**Product**
An AC servo motor with a built-in position encoder and a toothed-belt pulley. It runs from a separate amplifier.

**Buyer and need**
- A drives supplier sells it to builders of packaging and assembly machines.
- They need quick, repeatable belt axes and short repair stops.

**Performance**
- 480 V, 0.69 kW at 6,000 rpm.
- 2.2 Nm continuous at standstill, 1.1 Nm at 6,000 rpm, 8 Nm peak.
- Air at 40 °C, no fan, bolted to an aluminium machine plate 250 mm square.
- Sin/cos feedback, absolute within one turn.
- Winding temperature reported to the amplifier.
- No holding brake.

**Machine interface**
- Mounting face 85 mm square, pilot 80 mm by 2.5 mm, four 7 mm holes on a 100 mm circle. Screws are tightened from behind.
- 20-tooth HTD 5M pulley for a 15 mm belt. The plate is cut away where the belt leaves.
- 350 N belt load on the shaft; 20,000 h calculated bearing life at full speed.
- Separate M23 plugs for power and feedback. Both cables must be able to leave to the left or to the right, chosen at installation.

**Size and mass**
- Sides and underside within the 85 mm square, cable plugs not counted.
- At most 210 mm behind the mounting face with the connectors turned any way and no plugs fitted, and 35 mm ahead of it.
- At most 95 mm above the shaft's axis with plugs fitted.
- At most 4 kg.

**Environment and service**
- Housing IP56; shaft exit IP41, shaft horizontal.
- The encoder can be changed without disturbing the bearings.

**Volume, cost and maker**
- 6,000 a year.
- Middle of the market: cost matters, but not ahead of reliability.
- The maker casts and machines metal and assembles motors.
- It has no automatic machine for insulating windings, so that work is by hand. Tooling must pay at this volume.

The designer's answer:

## What the belt and the speed ask for

At 6,000 rpm, 1.1 Nm × 628 rad/s gives 691 W. The 20-tooth pulley has a pitch radius of 15.9 mm, so 2.2 Nm pulls the belt with 138 N. The stated 350 N covers that and the belt's tension. The 8 Nm peak alone needs 8 / 0.0159 = 503 N, so I treat it as a short overload and check the shaft for it. Whether the 350 N limit allows that is still to be asked of the buyer.

The supply rectifies to about 680 V. Inverter peaks at the motor can reach twice that, and the standard proof test is 2 × 480 + 1,000 = 1,960 V.

## Spending the 85 mm square on iron and copper

The usual layout puts the stator in an aluminium tube. A 4 mm wall would take 4 mm from the depth of every slot. The coils would keep under half their section, and the copper loss at 2.2 Nm would rise from 46 W to about 99 W.

So the lamination stack is the outer wall, clamped between two cast shields by four M4 × 85 screws. Its corners are stepped in, which leaves about 7.4 mm of radius round each mounting hole for a screw head and key. The price is that resin and paint must seal the stack.

At 2.2 Nm the screws take about 2,200 / (0.2 × 4) = 2,750 N each. Friction then holds 11,000 N × 0.15 × 0.04 m = 66 Nm, against 8 Nm.

## Twelve tooth coils and eight poles

A distributed winding would carry each end turn across a pole pitch of about 24 mm, over other phases, with more copper and handwork. One coil on each of 12 teeth builds up only 4.5 mm on the saddle of its end insulator.

Each coil has 48 turns of 0.71 mm wire, four coils to a phase. I estimate 48 V per 1,000 rpm, which gives 0.79 Nm/A: 2.8 A for 2.2 Nm. That is 7.1 A/mm². A phase of 30.5 m has 1.96 ohm hot, so the loss is 3 × 2.8² × 1.96 = 46 W. At 6,000 rpm the back EMF is 288 V, well below the supply. The peak needs about 11 A, with some saturation.

Eight poles at 6,000 rpm mean 400 Hz. Eddy loss goes with the square of thickness, so 0.5 mm sheet would have twice the eddy loss of 0.35 mm. The 60 mm of active iron is 166 stampings of 0.35 mm M270-35A. Five 0.5 mm sheets at each end, bored to 80 mm, centre and clock the shields. All are laser-welded into one stack.

## Keeping wire away from iron

The body and a 250 mm plate have about 0.19 m² of surface. At 10 W/m²K they shed 1.9 W/K, so 46 W raises the skin by 24 K. On a mount that takes no heat, 0.065 m² remains and the rise is 71 K, to 111 °C. PET film, good for about 130 °C, would leave little for the step from skin to wire.

Slot liners, wedges and separators are therefore die-cut PPSU, and the end formers are moulded PPS-GF40. The 0.3 mm liner at about 15 kV/mm stands 4.5 kV when flat and new. It runs 2.2 mm past the iron. Folds and ends still need the proof test and a partial-discharge test. Its four folds are made one at a time over a hot form, which is costly handwork, but a lining machine isn't available.

## A rotor that holds its magnets

Sixteen magnets, 3.5 mm thick, sit on the flats of an octagonal core of 120 stamped sheets. At full speed each 8.8 g magnet pulls outward with 0.0088 × 0.020 × 628² = 69 N. Adhesive and a 0.3 mm glass bandage hold it. The tape alone would carry about 90 N on 9 mm², or 10 N/mm², against several hundred for glass-fibre tape. The running gap is 0.7 mm.

Twelve slots and eight poles cog every 15 degrees. The magnets stand in two rows turned by 7.5 degrees, so the main cogging of one row opposes the other's. An aluminium disc at each end gives balancing somewhere to drill.

## Bearings, shaft and belt end

The belt's centre is 24.75 mm ahead of the front bearing's, and the bearings are 89.5 mm apart. The front one carries 350 × 114.25 / 89.5 = 447 N. A 6202 rated at about 7.7 kN would last some 14,000 h at 6,000 rpm. A 6203 at 9.6 kN gives about 27,000 h. The rear bearing carries 97 N and 70 N of thrust, equal to about 215 N, at which a 6201 of 7 kN gives some 95,000 h.

The rear bearing locates the shaft, so heat grows it away from the encoder. The front bearing slides in its seat against a 70 N wave spring.

The shaft is C45, turned and ground. At the 13.5 mm relief behind the pulley, 350 N × 13.25 mm gives 19 N/mm². The 8 Nm peak raises the combined stress to about 40 N/mm². The pulley nut, tightened to 15 Nm, adds a steady tension of about 15 / (0.2 × 0.014) = 5,400 N, or 38 N/mm². With the peak that makes about 71 N/mm², against a yield of some 300 for C45. The bending reverses each turn: 28 N/mm² at 503 N, tripled for the relief's sharp corners, is 84, against a fatigue strength of about 200.

The sintered pulley is keyed, and clamped with its two stamped flanges and a spacer by a 7 mm nut that ends flush with the shaft.

## Encoder and connectors at the back

The bought encoder sits behind the rear bearing on a 1:3 taper, drawn in by one M4 screw. The taper's half-angle of 9.5 degrees lets it release when the screw is out. A spring coupling on two M3 screws stops its case from turning.

Straight M23 receptacles with plugs would stand well over 52 mm above the body, which is all that the height limit leaves. Bought angled ones swivel by hand. Their axes are 30.5 mm apart, so 28 mm plugs clear each other by 2.5 mm when parallel.

Phase leads and thermistor leads pass through a grommet in the rear shield. Earth runs from a lug on that shield. The encoder's eight cores have a loop of slack.

## Castings and seals

At 6,000 a year, dies should pay for both shields, the rear housing and the cover, all in A380. They ask for draft and cored walls. Machining is kept to seats, joints, mounting faces and holes. A land sets the squeeze of the NBR gasket, and O-rings seal the cover and the receptacles. The shaft exit is a plain gap of 0.3 mm.

## Assembly and repair

The stack is welded, lined, wound and impregnated. The rear bearing is clamped in its shield, the rotor pressed in and the circlip fitted. This unit goes into the stator, then the front shield and tie screws follow. Encoder, gasket, housing, receptacles and cover close the rear, and the pulley goes on last.

To change the encoder, the cover comes off. The plug and the encoder's three screws are then reached through the open housing, with the earth lead held aside. The new encoder's angle to the rotor must be set again. The bearings and tie screws stay untouched.

## Check against the brief

- **Voltage, power and torque:** to be tested. The sums support 2.2 Nm at 2.8 A and 8 Nm at about 11 A.
- **Continuous running at 40 °C:** to be tested in a heat run. Iron loss at 6,000 rpm has yet to be worked out and added to 46 / 4 = 11.5 W in the copper.
- **Feedback and winding temperature:** met, by a sin/cos single-turn encoder and a thermistor.
- **No brake:** met; the shaft coasts when torque is removed.
- **Mounting face and pulley:** met at the given sizes.
- **Bearing life:** met by calculation, about 27,000 h at 350 N. Grease life is to be tested.
- **Sides and underside:** met, 85 mm.
- **Length:** met, 171.4 mm over the cover screws, and 187.5 mm with the feedback barrel turned rearward. The shaft and nut reach 30 mm ahead.
- **Height:** met, 81.6 mm at the elbows, and 82.7 mm over a 28 mm plug.
- **Mass:** met by estimate, 3.4 kg with the pulley.
- **Cable direction:** met, both left or both right. Neither barrel can turn to point at the other.
- **IP56 and IP41:** to be tested.
- **Encoder change:** met. How short the stop is, with the angle to set, must be timed.
- **Volume:** not shown. The tooling cost per motor and the hours for 72,000 hand-folded liners a year must be worked out.
- **Cost:** not costed; parts and labour need pricing before release.

The weak spots are the hand-folded liners, the stack's reliance on resin and paint for sealing, and the belt pull at peak torque, for which the 15 mm belt's own strength has to be checked. The NBR gasket, good for about 100 °C, also relies on the machine plate to take heat.

design.py (build123d, millimetres) builds the pieces and their assembly, and ends with product, the parts list, where each made piece names the folder of its shop programs. Its other words: bodies: what moves as one, the first standing still; joins: how the copies of a body hold; joints: a tree, each at 0 in the pose drawn; after: joints that move first; holds_by: the pair that keeps a setting, or hand, or load; stops: copies that meet at the end of a range; cables: drawn only; order: each copy with the way it comes from, and how far; show: about six seconds of the product at work; in_place: wound, tied or threaded where it sits; yearly: how many are made in a year; spec: the ratings, loads, sizes and flows of such a product; drives: what moves each axis; tools: tool points with their payload. Part 1 of 2:

FILE: design.py
"""Eight-pole AC servo motor, 85 mm flange, 480 V, 0.69 kW, with sin/cos encoder and belt pulley.

Motor pieces have z along the shaft, toward the rear, and y up. A station is a distance behind the flange face.
"""
from math import atan2, copysign, cos, degrees, hypot, radians, sin, sqrt, tan

from build123d import *


# Body section: a square with stepped corners, which leave eight lobes
FRAME = 85
HALF = FRAME / 2
STEP_LIP, STEP_ROOT = 27, 28.7
LOBE_R, STEP_R = 5, 7
LOBE_OUT, LOBE_SIDE = 37.5, 22.5
SCREW_LOBES = [(i * LOBE_OUT, j * LOBE_SIDE) for i in (1, -1) for j in (1, -1)]
DOWEL_LOBES = [(LOBE_SIDE, -LOBE_OUT), (-LOBE_SIDE, LOBE_OUT)]
SPARE_LOBES = [(LOBE_SIDE, LOBE_OUT), (-LOBE_SIDE, -LOBE_OUT)]
M4_CLEAR, M3_CLEAR = 4.5, 3.4
TIE_L, COVER_SCREW_L = 85, 70

# Stations
FRONT_L, STACK_L, REAR_L, HOUSING_L, COVER_L = 23, 65, 18, 58.5, 6
GASKET_T, GASKET_FREE = 0.8, 1
REAR_AT = FRONT_L + STACK_L
HOUSING_AT = REAR_AT + REAR_L + GASKET_T
COVER_AT = HOUSING_AT + HOUSING_L

# Die castings
STOCK = 0.5
DRAFT, CORE_DRAFT = 1.0, 3.0
BREAK, ROOT_R = 0.3, 0.6

# Front shield: IEC 60072 flange FF100
FLANGE_T, FLANGE_R = 12, 7
PILOT_D, PILOT_H = 80, 2.5
MOUNT_PCD, MOUNT_D, MOUNT_SINK = 100, 7, 7.8
POCKET_R, POCKET_DEPTH, POCKET_DRAFT, SINK_D = 5, 9, 2.5, 9
RELIEF_SPAN, RELIEF_IN = 38, 1.2
FACE_STEP_D, FACE_STEP = 66.5, 0.5
DISH_D, DISH_FLOOR_D, DISH_EYE_D, DISH_EYE = 52, 46, 38.5, 0.5
EXIT_D, EXIT_RECESS_D, EXIT_RECESS = 17.6, 23, 1.2
REGISTER_D, SPIGOT_L, SPIGOT_PLAY = 80, 2.2, 0.04
CUP_D, WEB_AT = 77.4, 2.5
FRONT_HUB_D, FRONT_HUB_END, SEAT_FLOOR = 46, 16.5, 3.5
RIB_ANGLES, RIB_T, RIB_TOP = (0, 30, 90, 150, 180, 210, 270, 330), 2, 11
BAY_CORNERS = [(26, 20.5), (32, 24.9, 1.5), (26.9, 29.9, 7), (25.2, 40.2, 2.5), (15, 40.2, 2), (12, 30)]
BAY_FLOOR, SPIGOT_ARCS = 3.5, {0: 72, 90: 36, 180: 72, 270: 36}
CLOCK_W, CLOCK_IN, CLOCK_PLAY = 5, 38.4, 0.2
DOWEL_D, DOWEL_L, DOWEL_OUT = 5, 12, 5.5
DOWEL_DRILL, DOWEL_DEPTH = 4.8, DOWEL_L - DOWEL_OUT

# Bearings as (bore, outside, width, inner ring's shoulder)
FRONT_BEARING, REAR_BEARING = (17, 40, 12, 24.4), (12, 32, 10, 18.4)
WAVE_GAP, WAVE_T, WAVE_PRESS, WAVE_OD, WAVE_ID = 2, 0.46, 0.1, 39.6, 33
FLOAT_PLAY = 0.02  # the front seat is G6, so that its ring slides
FRONT_BEARING_AT = SEAT_FLOOR + WAVE_GAP
REAR_SEAT_AT, KEEPER_NIP = 8, 0.2  # the ring stands proud even when it is 0.12 under width
REAR_BEARING_AT = REAR_AT + REAR_SEAT_AT

# Rear shield
REAR_WEB_AT, REAR_WEB_T = 13, 3
REAR_HUB_D, REAR_HUB_AT, SHOULDER_D = 39, 5.5, 27
REAR_HUB_END = REAR_SEAT_AT + REAR_BEARING[2] - KEEPER_NIP
KEEPER_PCD, KEEPER_OD, KEEPER_T, KEEPER_BOSS_D, KEEPER_BOSS_AT, KEEPER_START = 41, 51, 1.5, 7, 8.5, 30
POST_PCD, POST_D = 60, 7
EARTH_XY, EARTH_BOSS_D = (16, -28), 8.5
LEADS_XY, GROMMET_D, GROMMET_LIP, GROMMET_BORE = (0, 29), 11, 1.5, 7.5
KEEPER_DEPTH, POST_DEPTH, EARTH_DEPTH, TAP_ROOM = 5.5, 7, 8, 2

# Rear housing and cover
HOUSING_DRAFT, HOUSING_CORE_DRAFT = 0.6, 1.25
HOUSING_BORE, LAND_D, GASKET_BORE = 77, 78.6, 79
HOUSING_INSET = HOUSING_L * tan(radians(HOUSING_DRAFT))
SCREW_CORE_D, SPARE_CORE_D, PIN_DRAFT = 5.6, 4.6, 1.25
DOWEL_PLAY, DOWEL_GRIP = 0.1, 0.02
PAD_W, PAD_TOP = 31, HALF + 0.1
LEAD_HOLE_D, BUSH_BORE, BUSH_GRIP, ROOF_T = 12, 10.4, 5.8, 5.2
ROOF_RIB_W, ROOF_RIB_DEPTH, FOOT_TAP_DEPTH, FOOT_DRILL, FOOT_DRILL_DEPTH = 5.4, 8, 5.2, 2.05, 6.2
COVER_EDGE_R = 1
COVER_SKIN, COVER_ROOM_D = 3, 70
COVER_SEAL_BORE, CORD, SEAL_GROOVE_W, SEAL_GROOVE_DEPTH = 76, 1.5, 2.1, 1.2
PEG_D, PEG_L = 4.3, 3
HEAD_SEAT_R, HEAD_SEAT_AT = 5.8, 3

# Stator: 12 slots, one coil on each tooth
SHEET, SLOTS, REGISTER_SHEETS = 0.5, 12, 5
ACTIVE_AT = FRONT_L + REGISTER_SHEETS * SHEET
ACTIVE_L = STACK_L - 2 * REGISTER_SHEETS * SHEET
SHEETS = round(ACTIVE_L / SHEET)
# The toothed sheets carry flux at 400 Hz, and are thinner and of a lower loss than those of the register and the rotor
SHEET_STEEL, STATOR_STEEL = "electrical steel M400-50A", "electrical steel M270-35A"
STATOR_SHEET, STACKING = 0.35, 0.97  # the strip's insulating coat takes up the rest of the stack
STATOR_SHEETS = round(STACKING * ACTIVE_L / STATOR_SHEET)
STATOR_PITCH = (ACTIVE_L - STATOR_SHEET) / (STATOR_SHEETS - 1)
SLOT_PITCH = 360 / SLOTS
BORE_D, TOOTH_W, SLOT_TOP, SLOT_BOTTOM, SLOT_MOUTH = 46, 6, 24.8, 38, 2.6
SLOT_R, SLOT_TOP_R, STACK_HOLE_D = 2.5, 0.3, 5.2
INSULATION = "PPSU"
LINER_T, WEDGE_T, WEDGE_W, SEPARATOR_T, SEPARATOR_TO = 0.3, 0.5, 6, 0.5, 35.9
LINER_FOLD_R = 0.6  # the liner's lips turn in behind the tooth tips, and the wedge laps them
OVERHANG = 2.2  # the slot's insulation runs on past both ends of the iron
INSULATION_L, WEDGE_AT = ACTIVE_L + 2 * OVERHANG, SLOT_TOP + LINER_T
WEDGE_BACK = WEDGE_AT + WEDGE_T
COIL_IN, COIL_OUT, COIL_BUILD, COIL_R = 25.8, 34.3, 4.5, 4.5
SADDLE_H, SADDLE_R, FORMER_H, FORMER_TAB_L, FORMER_TAB_W = 3.5, 1, 9, 2, 9
FORMER_LIP_IN, FORMER_RING_IN, FORMER_WALL = 23.7, 36, 1.4
FORMER_RING_AT = SADDLE_H - SADDLE_R
COIL_TOP = ACTIVE_AT + ACTIVE_L + SADDLE_H + COIL_BUILD
SEPARATOR_L = ACTIVE_L + 2 * (SADDLE_H + COIL_BUILD)  # it parts the end turns too

# Rotor: 8 poles in two staggered rows
POLES, STAGGER = 8, 7.5
CORE_FLAT, CORE_NIB, CORE_HOLE_D, CORE_HOLE_PCD = 18.5, 0.6, 4.5, 29
MAGNET_W, MAGNET_T, MAGNET_CROWN, MAGNET_PLAY = 14, 3.5, 12, 0.1
ROW_L = ACTIVE_L / 2
BANDAGE_T, DISC_D, DISC_T = 0.3, 43, 5

# Shaft: end 14 x 30, keyseat to DIN 6885, 60 degree centre hole tapped M5
END_D, END_L, END_PLAY, END_PITCH, END_THREAD_L = 14, 30, 0.02, 1, 8.5
CENTRE_SINK, CENTRE_M, CENTRE_DEPTH = 7.5, 5, 12.5
KEY_W, KEY_L, KEY_DEPTH, KEY_AT, KEYWAY_TOP = 5, 14, 3, -13, 9.3
JOURNAL_OVER = 0.01  # m5
CORE_SEAT_D, CORE_GRIP, COLLAR_D, COLLAR_L, NECK_D = 21, 0.06, 25, 2.5, 17
UNDERCUT_W, UNDERCUT, LEAD_IN = 1.5, 0.25, 0.5
CLIP_GROOVE_D, CLIP_GROOVE_W, CLIP_T = 11.5, 1.1, 1  # DIN 471
SHAFT_END = 112
TAPER, TAPER_GAUGE_D, TAPER_GAUGE_AT, TAPER_DEPTH, DRAW_THREAD_L = 1 / 3, 6.5, 2, 7.4, 10  # encoder seat

# Encoder, measured from the tip of its taper
ENCODER_D, ENCODER_L, ENCODER_GAUGE_AT, ENCODER_FOOT_AT, ENCODER_SCREW_AT = 36.5, 45.7, 3, 9.5, 33
ENCODER_AT = SHAFT_END - TAPER_GAUGE_AT - ENCODER_GAUGE_AT
COUPLING_T, COUPLING_SPAN = 0.5, 70
POST_TOP = ENCODER_AT + ENCODER_FOOT_AT - REAR_AT
PLUG_Y, PLUG_W, PLUG_T, PLUG_L, PLUG_IN, PLUG_PITCH, PLUG_GRIP = 10, 13, 4, 7, 4, 1.25, 0.06

# Pulley: HTD 20-5M-15
TEETH, PULLEY_D, PULLEY_W, BELT_PITCH = 20, 30.7, 17.5, 5
GROOVE_W, GROOVE_FLOOR_W, GROOVE_R, GROOVE_DEPTH, TOOTH_TIP_R = 3.1, 2.7, 1.4, 2.15, 0.4
GUIDE_D, GUIDE_FLAT_D, GUIDE_T, GUIDE_FLARE, GUIDE_BORE = 36.5, 29, 1, 15, 14.2
SPACER_D, SPACER_L, SPACER_BORE = 20, 3.5, 14.1
PULLEY_AT = -SPACER_L - GUIDE_T - PULLEY_W
NUT_AF, NUT_H = 21, 7

# M23 angled receptacles: z up from the pad, barrel along +x
POWER_AT, FEEDBACK_AT = 119.5, 150
FOOT_W, FOOT_H, FOOT_SEAT, FOOT_PITCH = 25.7, 4.8, 3.6, 19.8
ELBOW_R, ELBOW_BOTTOM, ELBOW_TOP, BARREL_H = 14.2, 7.5, 39, 26.1
SWIVEL_D, SWIVEL_TOP, FOOT_BORE = 19, 15, 15
BARREL_AT, BARREL_M, BARREL_BORE = 24, 23, 19.8
POWER_MOUTH, FEEDBACK_MOUTH = 40, 37.5
INSERT_BACK, INSERT_FACE, PIN_BACK = 20, 27, 17
CAP_SCREW_XY, CAP_SCREW_SEAT, CAP_TOP = (-5.3, 10.2), 37.2, 33
POWER_TIP, FEEDBACK_TIP = 38.5, 35.2
SWIVEL_OVER = 23  # how far a barrel turns toward its neighbour before they touch


def polar(r, angle):
    return r * cos(radians(angle)), r * sin(radians(angle))


def slope(length, angle):
    return length * tan(radians(angle))


POWER_PINS = {"U": polar(5.6, 153), "PE": (0, 0), "W": polar(5.6, 27), "V": polar(5.6, 90)}
BRAKE_PLACES = [polar(6, angle) for angle in (216, 252, 288, 324)]
FEEDBACK_PINS = [polar(5.7, 90 + 40 * k) for k in range(9)] + [polar(2.2, 30 + 120 * k) for k in range(3)]
KEEPER_SCREWS = [polar(KEEPER_PCD / 2, KEEPER_START + 120 * k) for k in range(3)]
POSTS = [(POST_PCD / 2, 0), (-POST_PCD / 2, 0)]
BAYS = [[(i * x, j * y, *r) for x, y, *r in BAY_CORNERS] for i in (1, -1) for j in (1, -1)]
MOUNT_HOLES = [polar(MOUNT_PCD / 2, 45 + 90 * k) for k in range(4)]
CORE_HOLES = [polar(CORE_HOLE_PCD / 2, 360 / POLES * (k + 0.5)) for k in range(POLES)]
FOOT_SCREWS = [(i * FOOT_PITCH / 2, j * FOOT_PITCH / 2) for i in (1, -1) for j in (1, -1)]
UP = (Align.CENTER, Align.CENTER, Align.MIN)
DOWN = (Align.CENTER, Align.CENTER, Align.MAX)


# ---------------------------------------------------------------- outlines: corners are (x, y) or (x, y, radius)

def turned(corners, angle):
    c, s = polar(1, angle)
    return [(x * c - y * s, x * s + y * c, *rest) for x, y, *rest in corners]


def outline(corners, plane=Plane.XY):
    """A polygon on that plane, with its corners rounded where they give a radius."""
    with BuildSketch(plane) as sketch:
        Polygon(*[c[:2] for c in corners], align=None)
        for x, y, *radius in corners:
            if radius and radius[0]:
                fillet(sketch.vertices().sort_by_distance((x, y, 0))[0], radius[0])
    return sketch.sketch


def lathe(profile, mode=Mode.ADD):
    """Revolves an (r, z) profile about z, in the part that is being built."""
    return revolve(outline(profile, Plane.XZ), Axis.Z, mode=mode)


def body_corners(inset=0.0):
    """The body's section, moved in all round by inset."""
    lean = (STEP_ROOT - STEP_LIP) / (HALF - STEP_ROOT)
    drop = inset * hypot(1, lean)
    edge, lip, root = HALF - inset, STEP_LIP - drop + inset * lean, STEP_ROOT - drop / (1 + lean)
    step = [(edge, lip, LOBE_R - inset), (root, root, STEP_R + inset), (lip, edge, LOBE_R - inset)]
    return [corner for k in range(4) for corner in turned(step, 90 * k)]


def slot_half(x):
    """Half the width of a slot, x from the axis."""
    return slope(x, SLOT_PITCH / 2) - TOOTH_W / 2 / cos(radians(SLOT_PITCH / 2))


def slot_corners():
    side = [(BORE_D / 2 - 1, SLOT_MOUTH / 2), (SLOT_TOP, SLOT_MOUTH / 2, SLOT_TOP_R),
            (SLOT_TOP, slot_half(SLOT_TOP), SLOT_TOP_R), (SLOT_BOTTOM, slot_half(SLOT_BOTTOM), SLOT_R)]
    return [(x, -y, *r) for x, y, *r in side] + side[::-1]


def core_corners():
    """An octagon with a nib at each corner, between which the magnets lie."""
    y, top = (MAGNET_W + MAGNET_PLAY) / 2, CORE_FLAT + CORE_NIB
    flat = [(top, -y, 0.25), (CORE_FLAT, -y), (CORE_FLAT, y), (top, y, 0.25)]
    return [corner for k in range(POLES) for corner in turned(flat, 360 / POLES * k)]


def drawn(section, at, length, angle, mode=Mode.ADD, end_radius=0):
    """Extrudes a section from z = at, up or down, with draft on its sides, in the part that is being built."""
    root = Plane((0, 0, at), z_dir=(0, 0, length), x_dir=(1, 0, 0))
    with BuildPart() as prism:
        extrude(section.moved(Pos(0, 0, at)), abs(length), dir=root.z_dir)
        draft(prism.faces().filter_by(Plane.XY, reverse=True), root, angle)
        if end_radius:
            fillet(prism.faces().sort_by(Axis(root.origin, root.z_dir))[-1].edges(), end_radius)
    add(prism.part, mode=mode)


def rounded_box(x0, y0, x1, y1, radius=0):
    return outline([(x0, y0, radius), (x1, y0, radius), (x1, y1, radius), (x0, y1, radius)])


def cone(d, at, length, angle, tip_radius=0):
    """A drafted boss or core pin that is d across at z = at, and narrows over length, up or down."""
    end = d / 2 - slope(abs(length), angle)
    return [(0, at), (d / 2, at), (end, at + length, tip_radius), (0, at + length)]


def boss(d, at, length, angle=CORE_DRAFT):
    """A drafted boss with a fillet at its root, on the face z = at."""
    foot, sunk = d / 2 + ROOT_R + 0.1, at - copysign(STOCK, length)
    return [(0, sunk), (foot, sunk), (foot, at), (d / 2, at, ROOT_R), (d / 2 - slope(abs(length), angle), at + length), (0, at + length)]


def drilled(d, depth, at, way=-1, core=None, core_depth=None):
    """The profile of a blind hole from z = at. A tapped one runs on at its core size."""
    core, core_depth = core or d, core_depth or depth
    point = slope(core / 2, 20)
    step = [(d / 2, at + way * depth), (core / 2, at + way * depth)] if core < d else []
    return [(0, at), (d / 2, at), *step, (core / 2, at + way * core_depth), (0, at + way * (core_depth + point))]


def pattern(profile, places, mode=Mode.SUBTRACT):
    """Sets a revolved feature at each place, in the part that is being built."""
    feature = revolve(outline(profile, Plane.XZ), Axis.Z, mode=Mode.PRIVATE)
    with Locations(*places):
        add(feature, mode=mode)


# ---------------------------------------------------------------- die castings

SPIGOT_R, SPIGOT_CAST_D = (REGISTER_D - SPIGOT_PLAY) / 2, REGISTER_D + 2 * STOCK + 0.2
FRONT_SEAT_R, REAR_SEAT_R = (FRONT_BEARING[1] + FLOAT_PLAY) / 2, REAR_BEARING[1] / 2
REACH = MOUNT_PCD / 2 + 12  # a radius beyond every corner


def clock_notch(top, floor):
    """The notch in a spigot for the key of the register laminations."""
    half = (CLOCK_W + CLOCK_PLAY) / 2 + slope(abs(top - floor), 2)
    drawn(rounded_box(-half, CUP_D / 2 - 2, half, REGISTER_D / 2 + 1), top, floor - top, 2, Mode.SUBTRACT)


def front_shield_casting():
    end, face = FRONT_L + SPIGOT_L + STOCK, -PILOT_H + FACE_STEP
    with BuildPart() as shield:
        # Flange and body draw away from the parting, at the flange's back
        drawn(rounded_box(-HALF, -HALF, HALF, HALF, FLANGE_R), FLANGE_T, -FLANGE_T - STOCK, DRAFT)
        drawn(outline(body_corners()), FLANGE_T, FRONT_L + STOCK - FLANGE_T, DRAFT)
        # The spigot stands in four arcs, between the bays
        spigot = outline([(r or CUP_D / 2 - 1, *rest) for r, *rest in boss(SPIGOT_CAST_D, FRONT_L + STOCK, SPIGOT_L)], Plane.XZ)
        for middle, span in SPIGOT_ARCS.items():
            revolve(spigot.rotate(Axis.Z, middle - span / 2), Axis.Z, span)
        clock_notch(end, FRONT_L - BREAK)
        lathe(boss(PILOT_D + 2 * STOCK + 0.2, -STOCK, STOCK - PILOT_H))
        # Stepped face and dish of the pilot
        lathe([(0, -PILOT_H), (FACE_STEP_D / 2 + FACE_STEP, -PILOT_H), (FACE_STEP_D / 2, face, ROOT_R), (DISH_D / 2, face, 1),
               (DISH_FLOOR_D / 2 + 1, 0, 1), (DISH_EYE_D / 2 + DISH_EYE, 0), (DISH_EYE_D / 2, DISH_EYE, ROOT_R),
               (EXIT_RECESS_D / 2 + 0.7, DISH_EYE), (EXIT_RECESS_D / 2, EXIT_RECESS, ROOT_R), (0, EXIT_RECESS)], Mode.SUBTRACT)
        # The pilot's rim falls away beside each screw pocket
        relief = outline([(PILOT_D / 2 - RELIEF_IN, -PILOT_H), (PILOT_D / 2 + 2, -PILOT_H), (PILOT_D / 2 + 2, -STOCK),
                          (PILOT_D / 2 - 0.2, -STOCK, ROOT_R)], Plane.XZ)
        for x, y in SCREW_LOBES:
            revolve(relief.rotate(Axis.Z, degrees(atan2(y, x)) - RELIEF_SPAN / 2), Axis.Z, RELIEF_SPAN, mode=Mode.SUBTRACT)
        # Cup for the end turns, round a ribbed bearing hub
        with BuildPart(mode=Mode.SUBTRACT):
            lathe([(CUP_D / 2, end), (CUP_D / 2 - slope(end - WEB_AT, 2), WEB_AT, 1.5),
                   (FRONT_HUB_D / 2 + slope(FRONT_HUB_END - WEB_AT, CORE_DRAFT), WEB_AT, 1.5), (FRONT_HUB_D / 2, FRONT_HUB_END, 0.8),
                   (FRONT_SEAT_R - 0.25, FRONT_HUB_END), (FRONT_SEAT_R - 0.25 - slope(FRONT_HUB_END - SEAT_FLOOR, 2.7), SEAT_FLOOR + STOCK, 0.8),
                   (0, SEAT_FLOOR + STOCK), (0, end)])
            half = [(RIB_T / 2, RIB_TOP, 0.6), (RIB_T / 2 + 0.5, WEB_AT, 1), (RIB_T / 2 + 2, WEB_AT - 0.01), (RIB_T / 2 + 2, WEB_AT - 1)]
            rib = outline(half + [(-x, *rest) for x, *rest in half[::-1]], Plane.YZ.offset(FRONT_HUB_D / 2 - 1))
            rib = extrude(rib, (CUP_D - FRONT_HUB_D) / 2 + 1, dir=(1, 0, 0), mode=Mode.PRIVATE)
            with Locations(*[Rot(0, 0, angle) for angle in RIB_ANGLES]):
                add(rib, mode=Mode.SUBTRACT)
        # Bays core out the flange's corners
        for bay in BAYS:
            drawn(outline(bay), FRONT_L + STOCK, BAY_FLOOR - FRONT_L - STOCK, 2, Mode.SUBTRACT, ROOT_R)
        lathe(cone(EXIT_D - 2 * STOCK, SEAT_FLOOR + STOCK, -SEAT_FLOOR - STOCK, CORE_DRAFT), Mode.SUBTRACT)
        # Pockets with countersinks for the tie screws, open to the sides
        for x, y in SCREW_LOBES:
            with BuildSketch(mode=Mode.PRIVATE) as pocket:
                with Locations((x + (POCKET_R if x > 0 else -POCKET_R), y)):
                    SlotCenterToCenter(2 * POCKET_R, 2 * (POCKET_R + slope(PILOT_H, POCKET_DRAFT)))
            drawn(pocket.sketch, -PILOT_H, PILOT_H + POCKET_DEPTH, POCKET_DRAFT, Mode.SUBTRACT)
        pattern([(0, POCKET_DEPTH), (SINK_D / 2, POCKET_DEPTH), (SINK_D / 2 - FLANGE_T + POCKET_DEPTH, FLANGE_T), (0, FLANGE_T)], SCREW_LOBES)
        pattern(cone(M4_CLEAR - 0.4, FRONT_L + STOCK, FLANGE_T - FRONT_L - STOCK, CORE_DRAFT), SCREW_LOBES)
        pattern(cone(MOUNT_D - 0.5, -STOCK, FLANGE_T + STOCK, 2), MOUNT_HOLES)
    return shield.part


def make_front_shield():
    end = FRONT_L + SPIGOT_L
    with BuildPart() as shield:
        add(front_shield_casting())
        # Flange face and pilot
        lathe([(PILOT_D / 2 - BREAK, -PILOT_H), (PILOT_D / 2, BREAK - PILOT_H), (PILOT_D / 2, 0), (REACH, 0), (REACH, -PILOT_H)], Mode.SUBTRACT)
        # Joint face, spigot, bearing seat and shaft exit
        lathe([(0, -1), (EXIT_D / 2, -1), (EXIT_D / 2, SEAT_FLOOR), (FRONT_SEAT_R, SEAT_FLOOR), (FRONT_SEAT_R, FRONT_HUB_END - LEAD_IN),
               (FRONT_SEAT_R + LEAD_IN, FRONT_HUB_END), (FRONT_SEAT_R + LEAD_IN, end), (SPIGOT_R - BREAK, end), (SPIGOT_R, end - BREAK),
               (SPIGOT_R, FRONT_L), (REACH, FRONT_L), (REACH, end + 1), (0, end + 1)], Mode.SUBTRACT)
        pattern([(0, 0), (MOUNT_SINK / 2, 0), (MOUNT_D / 2, (MOUNT_SINK - MOUNT_D) / 2), (MOUNT_D / 2, FLANGE_T), (0, FLANGE_T)], MOUNT_HOLES)
        pattern(cone(M4_CLEAR, POCKET_DEPTH, FRONT_L - POCKET_DEPTH, 0), SCREW_LOBES)
    return shield.part


def rear_shield_casting():
    front, back, hub, floor = -SPIGOT_L - STOCK, REAR_L + GASKET_T + STOCK, REAR_HUB_END + STOCK, REAR_WEB_AT + REAR_WEB_T
    with BuildPart() as shield:
        # The body draws toward the stack from the parting, at its back
        drawn(outline(body_corners()), back, -back - STOCK, DRAFT)
        lathe(boss(SPIGOT_CAST_D, -STOCK, -SPIGOT_L))
        clock_notch(front, BREAK)
        # Cup for the end turns and links; recess behind the web; cored bearing seat
        lathe([(0, front), (CUP_D / 2, front), (CUP_D / 2 - slope(REAR_WEB_AT - front, CORE_DRAFT), REAR_WEB_AT, 1.5),
               (REAR_HUB_D / 2 + slope(REAR_WEB_AT - REAR_HUB_AT, CORE_DRAFT), REAR_WEB_AT, 1), (REAR_HUB_D / 2, REAR_HUB_AT, 1),
               (0, REAR_HUB_AT)], Mode.SUBTRACT)
        lathe([(0, back), (0, hub), (REAR_HUB_D / 2, hub), (REAR_HUB_D / 2 + 0.4, floor, 1), (CUP_D / 2 - 0.4, floor, 1), (CUP_D / 2, back)], Mode.SUBTRACT)
        pattern(boss(KEEPER_BOSS_D + 0.5, REAR_WEB_AT, KEEPER_BOSS_AT - REAR_WEB_AT), KEEPER_SCREWS, Mode.ADD)
        pattern(boss(KEEPER_BOSS_D + 0.5, floor, hub - floor), KEEPER_SCREWS, Mode.ADD)
        pattern(boss(POST_D + 1.3, floor, POST_TOP + STOCK - floor), POSTS, Mode.ADD)
        pattern(boss(EARTH_BOSS_D + 1, floor, POST_TOP + STOCK - floor, 2), [EARTH_XY], Mode.ADD)
        lathe([(0, back), (REAR_SEAT_R - 0.25, back), (REAR_SEAT_R - 0.25 - slope(back - REAR_SEAT_AT, CORE_DRAFT), REAR_SEAT_AT + STOCK, 0.8),
               (SHOULDER_D / 2 - 0.4, REAR_SEAT_AT + STOCK), (SHOULDER_D / 2 - 0.7, REAR_HUB_AT), (0, REAR_HUB_AT)], Mode.SUBTRACT)
        pattern(cone(GROMMET_D + 0.3, floor, -REAR_WEB_T, CORE_DRAFT), [LEADS_XY])
        # Each lobe is cored from both ends; those without a screw keep a web, which shuts water out of the stack
        for places, d, web, tip in ((SCREW_LOBES, 3.1, 0, 0), (DOWEL_LOBES + SPARE_LOBES, SPARE_CORE_D, REAR_WEB_T, ROOT_R)):
            pattern(cone(d, -STOCK, (REAR_L - web) / 2 + STOCK, 2, tip), places)
            pattern(cone(d, back, (REAR_L + web) / 2 - back, 2, tip), places)
    return shield.part


def make_rear_shield():
    with BuildPart() as shield:
        add(rear_shield_casting())
        # Joint face and spigot
        lathe([(0, -SPIGOT_L), (SPIGOT_R - BREAK, -SPIGOT_L), (SPIGOT_R, BREAK - SPIGOT_L), (SPIGOT_R, 0), (REACH, 0),
               (REACH, -SPIGOT_L - 1), (0, -SPIGOT_L - 1)], Mode.SUBTRACT)
        # Bearing seat, hub face, posts and gasket face; the housing seats on a land inside the gasket
        lathe([(0, REAR_HUB_AT - 1), (SHOULDER_D / 2, REAR_HUB_AT - 1), (SHOULDER_D / 2, REAR_SEAT_AT), (REAR_SEAT_R, REAR_SEAT_AT),
               (REAR_SEAT_R, REAR_HUB_END - LEAD_IN), (REAR_SEAT_R + LEAD_IN, REAR_HUB_END), (KEEPER_OD / 2 - 0.5, REAR_HUB_END),
               (KEEPER_OD / 2 - 0.5, POST_TOP), (CUP_D / 2 - 0.6, POST_TOP), (CUP_D / 2 - 0.6, REAR_L + GASKET_T), (LAND_D / 2, REAR_L + GASKET_T),
               (LAND_D / 2, REAR_L), (REACH, REAR_L), (REACH, POST_TOP + 1), (0, POST_TOP + 1)], Mode.SUBTRACT)
        pattern(cone(4, 0, REAR_L, 0), SCREW_LOBES)
        pattern(drilled(DOWEL_D - DOWEL_GRIP, DOWEL_DEPTH, REAR_L, -1, DOWEL_DRILL, DOWEL_DEPTH + 1), DOWEL_LOBES)
        pattern(drilled(3, KEEPER_DEPTH, REAR_HUB_END, core=2.5, core_depth=KEEPER_DEPTH + TAP_ROOM), KEEPER_SCREWS)
        pattern(drilled(3, POST_DEPTH, POST_TOP, core=2.5, core_depth=POST_DEPTH + TAP_ROOM), POSTS)
        pattern(drilled(4, EARTH_DEPTH, POST_TOP, core=3.3, core_depth=EARTH_DEPTH + TAP_ROOM), [EARTH_XY])
    return shield.part


def rear_housing_casting():
    length, middle = HOUSING_L + 2 * STOCK, HOUSING_L / 2
    with BuildPart() as housing:
        drawn(outline(body_corners()), -STOCK, length, HOUSING_DRAFT)
        drawn(rounded_box(-PAD_W / 2, HALF - 2, PAD_W / 2, PAD_TOP + 0.3 + HOUSING_INSET), -STOCK, length, HOUSING_DRAFT)
        lathe(cone(HOUSING_BORE, -STOCK, length, HOUSING_CORE_DRAFT), Mode.SUBTRACT)
        # The roof is flat under the lead holes, between two ribs that keep the receptacles' screw holes blind
        x, half, level = FOOT_PITCH / 2, ROOF_RIB_W / 2 + HOUSING_INSET, PAD_TOP - HOUSING_INSET
        rib = [(x - half, level - ROOF_T, ROOT_R), (x - half, level - ROOF_RIB_DEPTH, 2), (x + half, level - ROOF_RIB_DEPTH, 2), (x + half, HALF - 2)]
        drawn(outline(rib + [(-x, *rest) for x, *rest in rib[::-1]]), HOUSING_L + STOCK, -length, HOUSING_DRAFT)
        fillet([e for e in housing.edges(Select.NEW) if abs(e.tangent_at(0.5).Z) > 0.9], ROOT_R)
        # The lobes' core pins meet halfway
        for places, d in ((SCREW_LOBES, SCREW_CORE_D), (DOWEL_LOBES + SPARE_LOBES, SPARE_CORE_D)):
            pattern(cone(d, -STOCK, middle + STOCK, PIN_DRAFT), places)
            pattern(cone(d, HOUSING_L + STOCK, -middle - STOCK, PIN_DRAFT), places)
    return housing.part


def make_rear_housing():
    with BuildPart() as housing:
        add(rear_housing_casting())
        with Locations((0, PAD_TOP, 0)):
            Box(2 * REACH, 2 * REACH, HOUSING_L, align=(Align.CENTER, Align.MAX, Align.MIN), mode=Mode.INTERSECT)
        pattern(drilled(DOWEL_D + DOWEL_PLAY, DOWEL_DEPTH, 0, 1, DOWEL_DRILL, DOWEL_DEPTH + 1), DOWEL_LOBES)
        pads = [Plane((0, PAD_TOP, station - HOUSING_AT), x_dir=(1, 0, 0), z_dir=(0, 1, 0)).location for station in (POWER_AT, FEEDBACK_AT)]
        pattern(cone(LEAD_HOLE_D, 0, -ROOF_RIB_DEPTH, 0), pads)
        pattern(drilled(2.5, FOOT_TAP_DEPTH, 0, core=FOOT_DRILL, core_depth=FOOT_DRILL_DEPTH), [pad * Pos(*xy) for pad in pads for xy in FOOT_SCREWS])
    return housing.part


def make_rear_cover():
    inside, room = COVER_ROOM_D / 2, COVER_L - COVER_SKIN
    ring, half = (COVER_SEAL_BORE + CORD) / 2, SEAL_GROOVE_W / 2
    with BuildPart() as cover:
        drawn(outline(body_corners(HOUSING_INSET)), 0, COVER_L, 2 * DRAFT)
        fillet(cover.faces().sort_by(Axis.Z)[-1].edges(), COVER_EDGE_R)
        lathe([(0, 0), (inside, 0), (inside - 0.3, room, 1.5), (0, room)], Mode.SUBTRACT)
        # The O-ring lies inside all the lobes' holes, and the cover seats metal to metal
        lathe([(ring - half, 0), (ring + half, 0), (ring + half - 0.1, SEAL_GROOVE_DEPTH, 0.5), (ring - half + 0.1, SEAL_GROOVE_DEPTH, 0.5)], Mode.SUBTRACT)
        pattern(cone(PEG_D, 0, -PEG_L, CORE_DRAFT, ROOT_R), SPARE_LOBES, Mode.ADD)
        pattern([(0, 0), (M4_CLEAR / 2, 0), (M4_CLEAR / 2 + 0.2, HEAD_SEAT_AT), (HEAD_SEAT_R, HEAD_SEAT_AT, 0.8),
                 (HEAD_SEAT_R + 0.3, COVER_L), (0, COVER_L)], SCREW_LOBES)
    return cover.part


# ---------------------------------------------------------------- gasket

def make_housing_gasket():
    with BuildPart() as gasket:
        with BuildSketch():
            add(outline(body_corners()))
            Circle(GASKET_BORE / 2, mode=Mode.SUBTRACT)
            with Locations(*SCREW_LOBES, *DOWEL_LOBES, *SPARE_LOBES):
                Circle(DOWEL_D / 2, mode=Mode.SUBTRACT)
        extrude(amount=GASKET_FREE)
    return gasket.part


# ---------------------------------------------------------------- stator

def lamination(window, thickness):
    with BuildPart() as sheet:
        with BuildSketch():
            add(outline(body_corners()))
            add(window, mode=Mode.SUBTRACT)
            with Locations(*SCREW_LOBES):
                Circle(M4_CLEAR / 2, mode=Mode.SUBTRACT)
            with Locations(*DOWEL_LOBES, *SPARE_LOBES):
                Circle(STACK_HOLE_D / 2, mode=Mode.SUBTRACT)
        extrude(amount=thickness)
    return sheet.part


def make_stator_lamination():
    slot = outline(slot_corners())
    with BuildSketch() as window:
        Circle(BORE_D / 2)
        with PolarLocations(0, SLOTS, SLOT_PITCH / 2):
            add(slot)
    return lamination(window.sketch, STATOR_SHEET)


def make_register_lamination():
    """Centres a shield's spigot, and clocks it by a key."""
    with BuildSketch() as window:
        Circle(REGISTER_D / 2)
        add(rounded_box(-CLOCK_W / 2, CLOCK_IN, CLOCK_W / 2, HALF, 0.5), mode=Mode.SUBTRACT)
    return lamination(window.sketch, SHEET)


def make_slot_liner():
    """One sheet of class F insulation, folded four times: a floor, two sides and two lips."""
    lean = radians(SLOT_PITCH / 2)
    inner = lambda x: slot_half(x) - LINER_T / cos(lean)
    mouth, floor = SLOT_MOUTH / 2, SLOT_BOTTOM - LINER_T
    side = [(SLOT_BOTTOM, slot_half(SLOT_BOTTOM), SLOT_R), (SLOT_TOP, slot_half(SLOT_TOP), LINER_FOLD_R), (SLOT_TOP, mouth),
            (WEDGE_AT, mouth), (WEDGE_AT, inner(WEDGE_AT), LINER_FOLD_R - LINER_T), (floor, inner(floor), SLOT_R - LINER_T)]
    with BuildPart() as liner:
        extrude(outline(side + [(x, -y, *r) for x, y, *r in side[::-1]]), INSULATION_L, dir=(0, 0, 1))
    return liner.part


def make_slot_wedge():
    with BuildPart() as wedge:
        with BuildSketch():
            RectangleRounded(WEDGE_W, INSULATION_L, 1)
        extrude(amount=WEDGE_T)
    return wedge.part


def make_phase_separator():
    with BuildPart() as separator:
        with BuildSketch():
            RectangleRounded(SEPARATOR_TO - WEDGE_BACK, SEPARATOR_L, 1)
        extrude(amount=SEPARATOR_T)
    return separator.part


def make_coil_former():
    """Lies on the stack's end: a saddle and a lip for each tooth, under a ring that bridges the liners' ends and whose tabs enter the slots."""
    ring_out, lean = FORMER_RING_IN + FORMER_WALL, slope(FORMER_H - FORMER_RING_AT, DRAFT)
    with BuildPart() as tooth:
        saddle = outline([(-TOOTH_W / 2, 0), (TOOTH_W / 2, 0), (TOOTH_W / 2, SADDLE_H, SADDLE_R), (-TOOTH_W / 2, SADDLE_H, SADDLE_R)],
                         Plane.YZ.offset(COIL_IN - 0.5))
        extrude(saddle, ring_out - COIL_IN, dir=(1, 0, 0))
        drawn(rounded_box(FORMER_LIP_IN, -TOOTH_W / 2, COIL_IN, TOOTH_W / 2, 0.5), 0, FORMER_H, DRAFT)
    with BuildPart() as tab:
        lathe([(FORMER_RING_IN, FORMER_RING_AT), (FORMER_RING_IN + 0.15, -FORMER_TAB_L), (ring_out - 0.15, -FORMER_TAB_L), (ring_out, FORMER_RING_AT)])
        drawn(rounded_box(0, -FORMER_TAB_W / 2, REACH, FORMER_TAB_W / 2), FORMER_RING_AT, -FORMER_RING_AT - FORMER_TAB_L, 2 * DRAFT, Mode.INTERSECT)
    with BuildPart() as former:
        lathe([(FORMER_RING_IN, FORMER_RING_AT), (ring_out, FORMER_RING_AT), (ring_out - lean, FORMER_H), (FORMER_RING_IN + lean, FORMER_H)])
        with PolarLocations(0, SLOTS):
            add(tooth.part)
        with PolarLocations(0, SLOTS, SLOT_PITCH / 2):
            add(tab.part)
    return former.part


def make_coil():
    # 48 turns on one tooth, which points along x, drawn as the room that they fill
    half = lambda x: slope(x, SLOT_PITCH / 2) - SEPARATOR_T / 2 / cos(radians(SLOT_PITCH / 2))
    with BuildPart() as coil:
        section = outline([(COIL_IN, -half(COIL_IN)), (COIL_OUT, -half(COIL_OUT)), (COIL_OUT, half(COIL_OUT)), (COIL_IN, half(COIL_IN))])
        extrude(section, ACTIVE_L / 2 + SADDLE_H + COIL_BUILD, both=True)
        fillet([e for e in coil.edges() if abs(e.tangent_at(0).X) > 0.9], COIL_R)
        with BuildSketch(Plane.YZ):
            RectangleRounded(TOOTH_W + 2 * LINER_T, ACTIVE_L + 2 * SADDLE_H, SADDLE_R + LINER_T)
        extrude(amount=REACH, mode=Mode.SUBTRACT)
    return coil.part


def make_thermistor():
    with BuildPart() as bead:
        Box(3, 6, 1.6, align=UP)
        fillet(bead.edges().filter_by(Axis.Y).group_by(Axis.Z)[-1], 0.7)
    return bead.part


def make_star_splice():
    with BuildPart() as splice:
        Box(3.2, 7, 4.4, align=UP)
        fillet(splice.edges().filter_by(Axis.Y).group_by(Axis.Z)[-1], 1.4)
    return splice.part


# ---------------------------------------------------------------- rotor

def make_rotor_lamination():
    with BuildPart() as sheet:
        with BuildSketch():
            add(outline(core_corners()))
            Circle((CORE_SEAT_D - CORE_GRIP) / 2, mode=Mode.SUBTRACT)
            with Locations(*CORE_HOLES):
                Circle(CORE_HOLE_D / 2, mode=Mode.SUBTRACT)
        extrude(amount=SHEET)
    return sheet.part


def make_balancing_disc():
    # Closes the rotor's end; the spots that balancing drills in it differ from rotor to rotor and are left off
    with BuildPart() as disc:
        Cylinder(DISC_D / 2, DISC_T, align=UP)
        Hole((CORE_SEAT_D - CORE_GRIP) / 2)
        chamfer(disc.edges().filter_by(GeomType.CIRCLE), BREAK)
    return disc.part


def make_magnet():
    with BuildPart() as magnet:
        with BuildSketch():
            Rectangle(MAGNET_T, MAGNET_W, align=(Align.MIN, Align.CENTER))
            with Locations((MAGNET_T - MAGNET_CROWN, 0)):
                Circle(MAGNET_CROWN, mode=Mode.INTERSECT)
        extrude(amount=ROW_L)
    return magnet.part


def make_bandage():
    """Tape drawn tight from crown to crown."""
    def hull(radius):
        corner = CORE_FLAT + MAGNET_T - MAGNET_CROWN + radius / cos(radians(180 / POLES))
        return outline([(*polar(corner, 360 / POLES * k), radius) for k in range(POLES)])
    with BuildPart() as bandage:
        extrude(hull(MAGNET_CROWN + BANDAGE_T), ROW_L, dir=(0, 0, 1))
        extrude(hull(MAGNET_CROWN), ROW_L, dir=(0, 0, 1), mode=Mode.SUBTRACT)
    return bandage.part


END_R = (END_D - END_PLAY) / 2
FRONT_JOURNAL_R, REAR_JOURNAL_R = (FRONT_BEARING[0] + JOURNAL_OVER) / 2, (REAR_BEARING[0] + JOURNAL_OVER) / 2
FRONT_SHOULDER = FRONT_BEARING_AT + FRONT_BEARING[2]
COLLAR_AT = ACTIVE_AT + ACTIVE_L + DISC_T
CLIP_AT = REAR_BEARING_AT + REAR_BEARING[2]
CENTRE_DRILL, CENTRE_DRILL_DEPTH, DRAW_DRILL, DRAW_DRILL_L = 4.2, 16, 3.3, 13
TAPER_MOUTH_R = (TAPER_GAUGE_D + TAPER * TAPER_GAUGE_AT) / 2
TAPER_FLOOR_R = TAPER_MOUTH_R - TAPER * (TAPER_GAUGE_AT + ENCODER_GAUGE_AT) / 2


def make_shaft():
    seat, taper_end = CORE_SEAT_D / 2, ENCODER_AT
    with BuildPart() as shaft:
        lathe([(0, -END_L), (END_R - 0.7, -END_L), (END_R, 0.7 - END_L), (END_R, 0),
               (FRONT_JOURNAL_R - LEAD_IN, 0), (FRONT_JOURNAL_R, LEAD_IN), (FRONT_JOURNAL_R, FRONT_SHOULDER),
               (seat - LEAD_IN, FRONT_SHOULDER), (seat, FRONT_SHOULDER + LEAD_IN), (seat, COLLAR_AT),
               (COLLAR_D / 2, COLLAR_AT), (COLLAR_D / 2, COLLAR_AT + COLLAR_L), (NECK_D / 2, COLLAR_AT + COLLAR_L, 0.8),
               (NECK_D / 2, REAR_BEARING_AT), (REAR_JOURNAL_R, REAR_BEARING_AT), (REAR_JOURNAL_R, SHAFT_END - LEAD_IN),
               (REAR_JOURNAL_R - LEAD_IN, SHAFT_END), (0, SHAFT_END)])
        # Undercuts at the ground shoulders, and the circlip's groove
        for r, at, width in ((END_R - UNDERCUT, -UNDERCUT_W, UNDERCUT_W), (FRONT_JOURNAL_R - UNDERCUT, FRONT_SHOULDER - UNDERCUT_W, UNDERCUT_W),
                             (REAR_JOURNAL_R - UNDERCUT, REAR_BEARING_AT, UNDERCUT_W), (CLIP_GROOVE_D / 2, CLIP_AT, CLIP_GROOVE_W)):
            lathe([(r, at), (r + 1, at), (r + 1, at + width), (r, at + width)], Mode.SUBTRACT)
        # Centre hole
        lathe(drilled(CENTRE_M, CENTRE_DEPTH, -END_L, 1, CENTRE_DRILL, CENTRE_DRILL_DEPTH), Mode.SUBTRACT)
        lathe([(0, -END_L), (CENTRE_SINK / 2, -END_L), (0, slope(CENTRE_SINK / 2, 60) - END_L)], Mode.SUBTRACT)
        # Encoder seat: taper 1:3 to DIN ISO 3040, and the thread of its draw screw
        lathe([(0, SHAFT_END), (TAPER_MOUTH_R, SHAFT_END), (TAPER_FLOOR_R, taper_end), (TAPER_FLOOR_R, SHAFT_END - TAPER_DEPTH),
               (0, SHAFT_END - TAPER_DEPTH)], Mode.SUBTRACT)
        lathe(drilled(4, DRAW_THREAD_L, SHAFT_END - TAPER_DEPTH, -1, DRAW_DRILL, DRAW_DRILL_L), Mode.SUBTRACT)
        with BuildSketch(Plane((0, END_D / 2, KEY_AT), x_dir=(0, 0, 1), z_dir=(0, 1, 0))):
            SlotOverall(KEY_L, KEY_W)
        extrude(amount=-KEY_DEPTH, mode=Mode.SUBTRACT)
    return shaft.part


def make_bearing_keeper():
    with BuildPart() as keeper:
        with BuildSketch():
            Circle(KEEPER_OD / 2)
            Circle(SHOULDER_D / 2, mode=Mode.SUBTRACT)
            with Locations(*KEEPER_SCREWS):
                Circle(M3_CLEAR / 2, mode=Mode.SUBTRACT)
        extrude(amount=KEEPER_T)
    return keeper.part


# ---------------------------------------------------------------- pulley

def pulley_teeth():
    """The section of 20 grooves of HTD 5M form."""
    mouth = (sqrt(PULLEY_D ** 2 - GROOVE_W ** 2) / 2 + 0.02, GROOVE_W / 2)
    side = [(PULLEY_D / 2 - GROOVE_DEPTH, GROOVE_FLOOR_W / 2, GROOVE_R), (*mouth, TOOTH_TIP_R), (mouth[0], mouth[1] + 0.6), (mouth[0] + 1, mouth[1] + 0.6)]
    groove = outline([(x, -y, *r) for x, y, *r in side[::-1]] + side)
    with BuildSketch() as teeth:
        Circle(PULLEY_D / 2)
        with PolarLocations(0, TEETH):
            add(groove, mode=Mode.SUBTRACT)
    return teeth.sketch


def make_pulley():
    with BuildPart() as pulley:
        extrude(pulley_teeth(), PULLEY_W, dir=(0, 0, 1))
        lathe([(0, 0), (END_D / 2, 0), (END_D / 2, PULLEY_W - LEAD_IN), (END_D / 2 + LEAD_IN, PULLEY_W), (0, PULLEY_W)], Mode.SUBTRACT)
        Box(KEY_W, KEYWAY_TOP, PULLEY_W, align=(Align.CENTER, Align.MIN, Align.MIN), mode=Mode.SUBTRACT)
    return pulley.part


def guide_faces(rim):
    """The pulley flange's two faces, from the flat's edge out to that radius."""
    knee, bend = GUIDE_FLAT_D / 2, 4 * GUIDE_T
    back = knee - slope(GUIDE_T, GUIDE_FLARE / 2)
    return ([(knee, 0, bend + GUIDE_T), (rim, slope(rim - knee, GUIDE_FLARE))],
            [(back, GUIDE_T, bend), (rim, GUIDE_T + slope(rim - back, GUIDE_FLARE))])


def make_pulley_flange():
    belt_side, back = guide_faces(GUIDE_D / 2)
    with BuildPart() as flange:
        lathe([(GUIDE_BORE / 2, 0), *belt_side, *back[::-1], (GUIDE_BORE / 2, GUIDE_T)])
    return flange.part


def make_spacer():
    with BuildPart() as spacer:
        Cylinder(SPACER_D / 2, SPACER_L, align=UP)
        Hole(SPACER_BORE / 2)
        chamfer(spacer.edges().filter_by(GeomType.CIRCLE), BREAK)
    return spacer.part

# ---------------------------------------------------------------- encoder

def make_encoder_shaft():
    with BuildPart() as shaft:
        lathe([(2.1, 0), (TAPER_FLOOR_R, 0), (4, (4 - TAPER_FLOOR_R) * 2 / TAPER), (4, 8), (4.5, 8), (4.5, 20), (6, 20), (6, 24), (4.5, 24),
               (4.5, ENCODER_SCREW_AT), (2.1, ENCODER_SCREW_AT)])
    return shaft.part


def make_encoder_body():
    r, plate, knee = ENCODER_D / 2, 5, ENCODER_D / 2 + 0.6
    with BuildPart() as body:
        lathe([(4.55, 8), (11.5, 8), (11.5, 12), (r, 12), (r, ENCODER_L - 2, 1), (14, ENCODER_L - 2), (14, ENCODER_L), (4.55, ENCODER_L),
               (4.55, 24.05), (6.05, 24.05), (6.05, 19.95), (4.55, 19.95)])
        # Spring coupling: a diamond that holds the case top and bottom, with a cranked arm to each side
        with BuildSketch(Plane.XY.offset(plate)):
            Polygon((knee, -4.5), (knee, 4.5), (4.5, r), (-4.5, r), (-knee, 4.5), (-knee, -4.5), (-4.5, -r), (4.5, -r), align=None)
            Circle(11.5, mode=Mode.SUBTRACT)
        extrude(amount=COUPLING_T)
        with Locations((0, r - 1.5, plate), (0, 1.5 - r, plate)):
            Box(6, 2, 8, align=UP)
        with Locations((knee - COUPLING_T / 2, 0, plate), (COUPLING_T / 2 - knee, 0, plate)):
            Box(COUPLING_T, 9, ENCODER_FOOT_AT - plate + COUPLING_T, align=UP)
        with BuildSketch(Plane.XY.offset(ENCODER_FOOT_AT)):
            Rectangle(COUPLING_SPAN, 9)
            Rectangle(2 * knee - 2 * COUPLING_T, 9, mode=Mode.SUBTRACT)
            with GridLocations(COUPLING_SPAN, 0, 2, 1):
                SlotCenterToCenter(COUPLING_SPAN - POST_PCD + 1, 3.2, mode=Mode.SUBTRACT)
        extrude(amount=COUPLING_T)
        with BuildSketch(Plane.XY.offset(ENCODER_L)):
            with Locations((0, PLUG_Y)):
                add(plug_section())
        extrude(amount=-PLUG_IN, mode=Mode.SUBTRACT)
    return body.part


def plug_section(grip=0.0):
    """Keyed by one cut corner."""
    w, t = (PLUG_W + grip) / 2, (PLUG_T + grip) / 2
    return outline([(-w, -t), (w, -t), (w, t - 1.2), (w - 1.2, t), (-w, t)])


def make_encoder_plug():
    with BuildPart() as plug:
        extrude(plug_section(PLUG_GRIP), PLUG_L)
    return plug.part



def make_receptacle_foot():
    with BuildPart() as foot:
        with BuildSketch():
            RectangleRounded(FOOT_W, FOOT_W, 2.6)
        extrude(amount=FOOT_H)
        chamfer(foot.faces().sort_by(Axis.Z)[-1].edges(), 0.4)
        lathe([(0, FOOT_H), (12.4, FOOT_H), (11.6, FOOT_H + 1), (11.6, ELBOW_BOTTOM), (SWIVEL_D / 2, ELBOW_BOTTOM),
               (SWIVEL_D / 2, SWIVEL_TOP - LEAD_IN), (SWIVEL_D / 2 - LEAD_IN, SWIVEL_TOP), (0, SWIVEL_TOP)])
        pattern([(0, 0), (1.4, 0), (1.4, FOOT_SEAT), (3.1, FOOT_SEAT), (3.1, ELBOW_BOTTOM), (0, ELBOW_BOTTOM)], FOOT_SCREWS)
        Hole(FOOT_BORE / 2)
        lathe([(8.75, 0), (10.75, 0), (10.75, 1.2), (8.75, 1.2)], Mode.SUBTRACT)
    return foot.part


def elbow_shell():
    """Round at the back, square-shouldered in the middle, and round again at the barrel."""
    collar = ELBOW_TOP - BARREL_H
    rows = [(0, ELBOW_R, ELBOW_BOTTOM, ELBOW_TOP, 4, 1.5), (8, ELBOW_R - 0.2, ELBOW_BOTTOM - 0.2, ELBOW_TOP, 4.5, 2.2),
            (15, ELBOW_R - 0.7, ELBOW_BOTTOM, ELBOW_TOP, 7.5, 5), (19.5, ELBOW_R - 1.1, ELBOW_BOTTOM + 2.2, ELBOW_TOP, 11, 9),
            (BARREL_AT - 1.5, collar, BARREL_H - collar, ELBOW_TOP, collar - 0.2, collar - 0.2)]
    with BuildPart() as shell:
        loft([outline([(-w, low, below), (w, low, below), (w, high, above), (-w, high, above)], Plane.YZ.offset(x))
              for x, w, low, high, below, above in rows])
        x, w, low, high, below, above = rows[0]
        revolve(outline([(0, low), (w, low, below), (w, high, above), (0, high)], Plane.YZ), Axis.Z, 180)
        with Locations(Plane.YZ.offset(BARREL_AT - 1.5) * Pos(0, BARREL_H)):
            Cylinder(collar + 0.2, 1.5, align=UP)
        lathe([(0, ELBOW_BOTTOM), (SWIVEL_D / 2 + 0.05, ELBOW_BOTTOM), (SWIVEL_D / 2 + 0.05, ELBOW_TOP - 4), (0, ELBOW_TOP - 4)], Mode.SUBTRACT)
        with Locations(Plane.YZ * Pos(0, BARREL_H)):
            Cylinder(BARREL_BORE / 2 - 1.4, BARREL_AT, align=UP, mode=Mode.SUBTRACT)
        for side in (1, -1):
            with Locations((CAP_SCREW_XY[0], side * CAP_SCREW_XY[1], CAP_SCREW_SEAT)):
                Cylinder(3.3, 5, align=UP, mode=Mode.SUBTRACT)
                Cylinder(1, 9, align=DOWN, mode=Mode.SUBTRACT)
            with BuildSketch(Plane.XY.offset(ELBOW_TOP)):
                SlotArc(CenterArc((0, 0), 11.4, 180 + side * 8, side * 22, mode=Mode.PRIVATE), 1.7)
            extrude(amount=-1.5, mode=Mode.SUBTRACT)
    return shell.part


def cap_room(gap):
    """All that lies behind the seam on the elbow's side."""
    seam = [(-REACH, 0), (5.2 + gap, 0), (5.2 + gap, CAP_TOP + gap, 13), (-REACH, CAP_TOP + gap)]
    return extrude(outline(seam, Plane.XZ), 2 * ELBOW_R, both=True, mode=Mode.PRIVATE)


def make_elbow_cap():
    with BuildPart() as cap:
        add(elbow_shell())
        add(cap_room(0), mode=Mode.INTERSECT)
    return cap.part


def elbow(thread_from, thread_to, mouth, nose_d):
    """The swivelling housing, with a barrel threaded M23 x 1."""
    crest, root = BARREL_M / 2, BARREL_M / 2 - 0.55
    ridges = [p for k in range(round(thread_to - thread_from)) for p in
              ((root, thread_from + k), (crest, thread_from + k + 0.42), (crest, thread_from + k + 0.58))]
    barrel = [(BARREL_BORE / 2, INSERT_BACK), (crest, INSERT_BACK), (crest, BARREL_AT), (10.5, BARREL_AT), (10.5, BARREL_AT + 1.8),
              (crest - 0.2, BARREL_AT + 1.8), (crest - 0.2, thread_from - 0.4), *ridges, (nose_d / 2, thread_to),
              (nose_d / 2, mouth - 0.2), (nose_d / 2 - 0.2, mouth), (BARREL_BORE / 2, mouth)]
    with BuildPart() as housing:
        add(elbow_shell())
        add(cap_room(0), mode=Mode.SUBTRACT)
        with Locations(Plane.YZ * Pos(0, BARREL_H)):
            with Locations((0, 0, INSERT_BACK)):
                Cylinder(BARREL_BORE / 2, BARREL_AT, align=UP, mode=Mode.SUBTRACT)
            add(revolve(outline(barrel, Plane.XZ), Axis.Z, mode=Mode.PRIVATE))
    return housing.part


def make_power_elbow():
    return elbow(27, 36, POWER_MOUTH, 21.4)


def make_feedback_elbow():
    return elbow(28, 37, FEEDBACK_MOUTH, 21.8)


def insert(mouth, pins, pin_d, empty=()):
    """Contact carrier with its sleeve and key; z along the barrel, from the swivel axis."""
    r = BARREL_BORE / 2
    with BuildPart() as carrier:
        lathe([(0, INSERT_BACK), (r, INSERT_BACK), (r, mouth - 0.4), (r - 0.7, mouth - 0.4), (r - 0.7, INSERT_FACE), (0, INSERT_FACE)])
        with Locations((0, r - 1, INSERT_FACE)):
            Box(2, 1.4, mouth - INSERT_FACE - 1.5, align=UP)
        pattern(cone(pin_d, INSERT_BACK, INSERT_FACE - INSERT_BACK, 0), pins)
        if empty:
            pattern(cone(1.4, INSERT_FACE, -4, 0), empty)
    return carrier.part


def make_power_insert():
    return insert(POWER_MOUTH, POWER_PINS.values(), 2.8, BRAKE_PLACES)


def make_feedback_insert():
    return insert(FEEDBACK_MOUTH, FEEDBACK_PINS, 1.6)


def contact(d, body_d, tip):
    with BuildPart() as pin:
        lathe([(0, PIN_BACK), (body_d / 2, PIN_BACK), (body_d / 2, INSERT_FACE + 1), (d / 2, INSERT_FACE + 1.5), (d / 2, tip, 0.4 * d), (0, tip)])
    return pin.part


def make_power_pin():
    return contact(2, 2.8, POWER_TIP)


def make_feedback_pin():
    return contact(1, 1.6, FEEDBACK_TIP)


# ---------------------------------------------------------------- standard parts

def bearing_ring(sizes, outer):
    bore, outside, width, shoulder = sizes
    low, high = (shoulder / 2 + 0.05, outside / 2) if outer else (bore / 2, shoulder / 2)
    with BuildPart() as ring:
        Cylinder(high, width, align=UP)
        Hole(low)
        chamfer([e for e in ring.edges().filter_by(GeomType.CIRCLE) if abs(e.radius - (high if outer else low)) < 0.01], 0.3)
        # The row of balls is a low bead that runs in the outer race, and cage and shields are part of the outer ring
        with Locations((0, 0, width / 2)):
            Torus(shoulder / 2 - 0.15, 0.4 + 0.02 * outer, mode=Mode.SUBTRACT if outer else Mode.ADD)
    return ring.part


def make_wave_spring():
    # Three waves with a gap; 5 high when free, but drawn only a little higher than its room
    rise = (WAVE_GAP + 2 * WAVE_PRESS - WAVE_T) / 2
    with BuildPart() as spring:
        for angle in range(15, 360, 15):
            with BuildSketch(Plane.XZ.rotated((0, 0, angle))):
                with Locations(((WAVE_OD + WAVE_ID) / 4, WAVE_GAP / 2 + rise * cos(radians(3 * angle)))):
                    Rectangle((WAVE_OD - WAVE_ID) / 2, WAVE_T)
        loft()
    return spring.part


def make_circlip():
    with BuildPart() as clip:
        with BuildSketch():
            with Locations((0, -0.4)):
                Circle(7.05)
            with Locations((2.1, 7.2), (-2.1, 7.2)):
                Circle(1.65)
                Circle(0.85, mode=Mode.SUBTRACT)
            Circle(CLIP_GROOVE_D / 2, mode=Mode.SUBTRACT)
            Rectangle(1.2, 10, align=(Align.CENTER, Align.MIN), mode=Mode.SUBTRACT)
        extrude(amount=CLIP_T)
    return clip.part


def make_key():
    with BuildPart() as key:
        with BuildSketch():
            SlotOverall(KEY_L, KEY_W)
        extrude(amount=KEY_W)
    return key.part


def make_nut():
    corner = NUT_AF / sqrt(3)
    edge = slope(corner - NUT_AF / 2, 30)
    with BuildPart() as nut:
        with BuildSketch():
            RegularPolygon(corner, 6)
        extrude(amount=NUT_H)
        lathe([(END_D / 2, 0), (NUT_AF / 2 - 0.1, 0), (corner + 0.1, edge), (corner + 0.1, NUT_H - edge), (NUT_AF / 2 - 0.1, NUT_H),
               (9.2, NUT_H), (8.8, NUT_H - 0.3), (8.1, NUT_H - 0.3), (7.8, NUT_H), (7.4, NUT_H), (END_D / 2, NUT_H - 0.4)], Mode.INTERSECT)
    return nut.part


def make_dowel():
    with BuildPart() as dowel:
        Cylinder(DOWEL_D / 2, DOWEL_L, align=UP)
        chamfer(dowel.edges().filter_by(GeomType.CIRCLE), 0.5)
    return dowel.part


def make_o_ring(bore, cord):
    with BuildPart() as ring:
        Torus((bore + cord) / 2, cord / 2)
    return ring.part


def make_grommet():
    r, lip = GROMMET_D / 2, GROMMET_LIP
    with BuildPart() as grommet:
        lathe([(GROMMET_BORE / 2, -lip), (r + lip, -lip, 1), (r + lip, 0), (r, 0), (r, REAR_WEB_T), (r + lip, REAR_WEB_T),
               (r + lip, REAR_WEB_T + lip, 1), (GROMMET_BORE / 2, REAR_WEB_T + lip)])
    return grommet.part
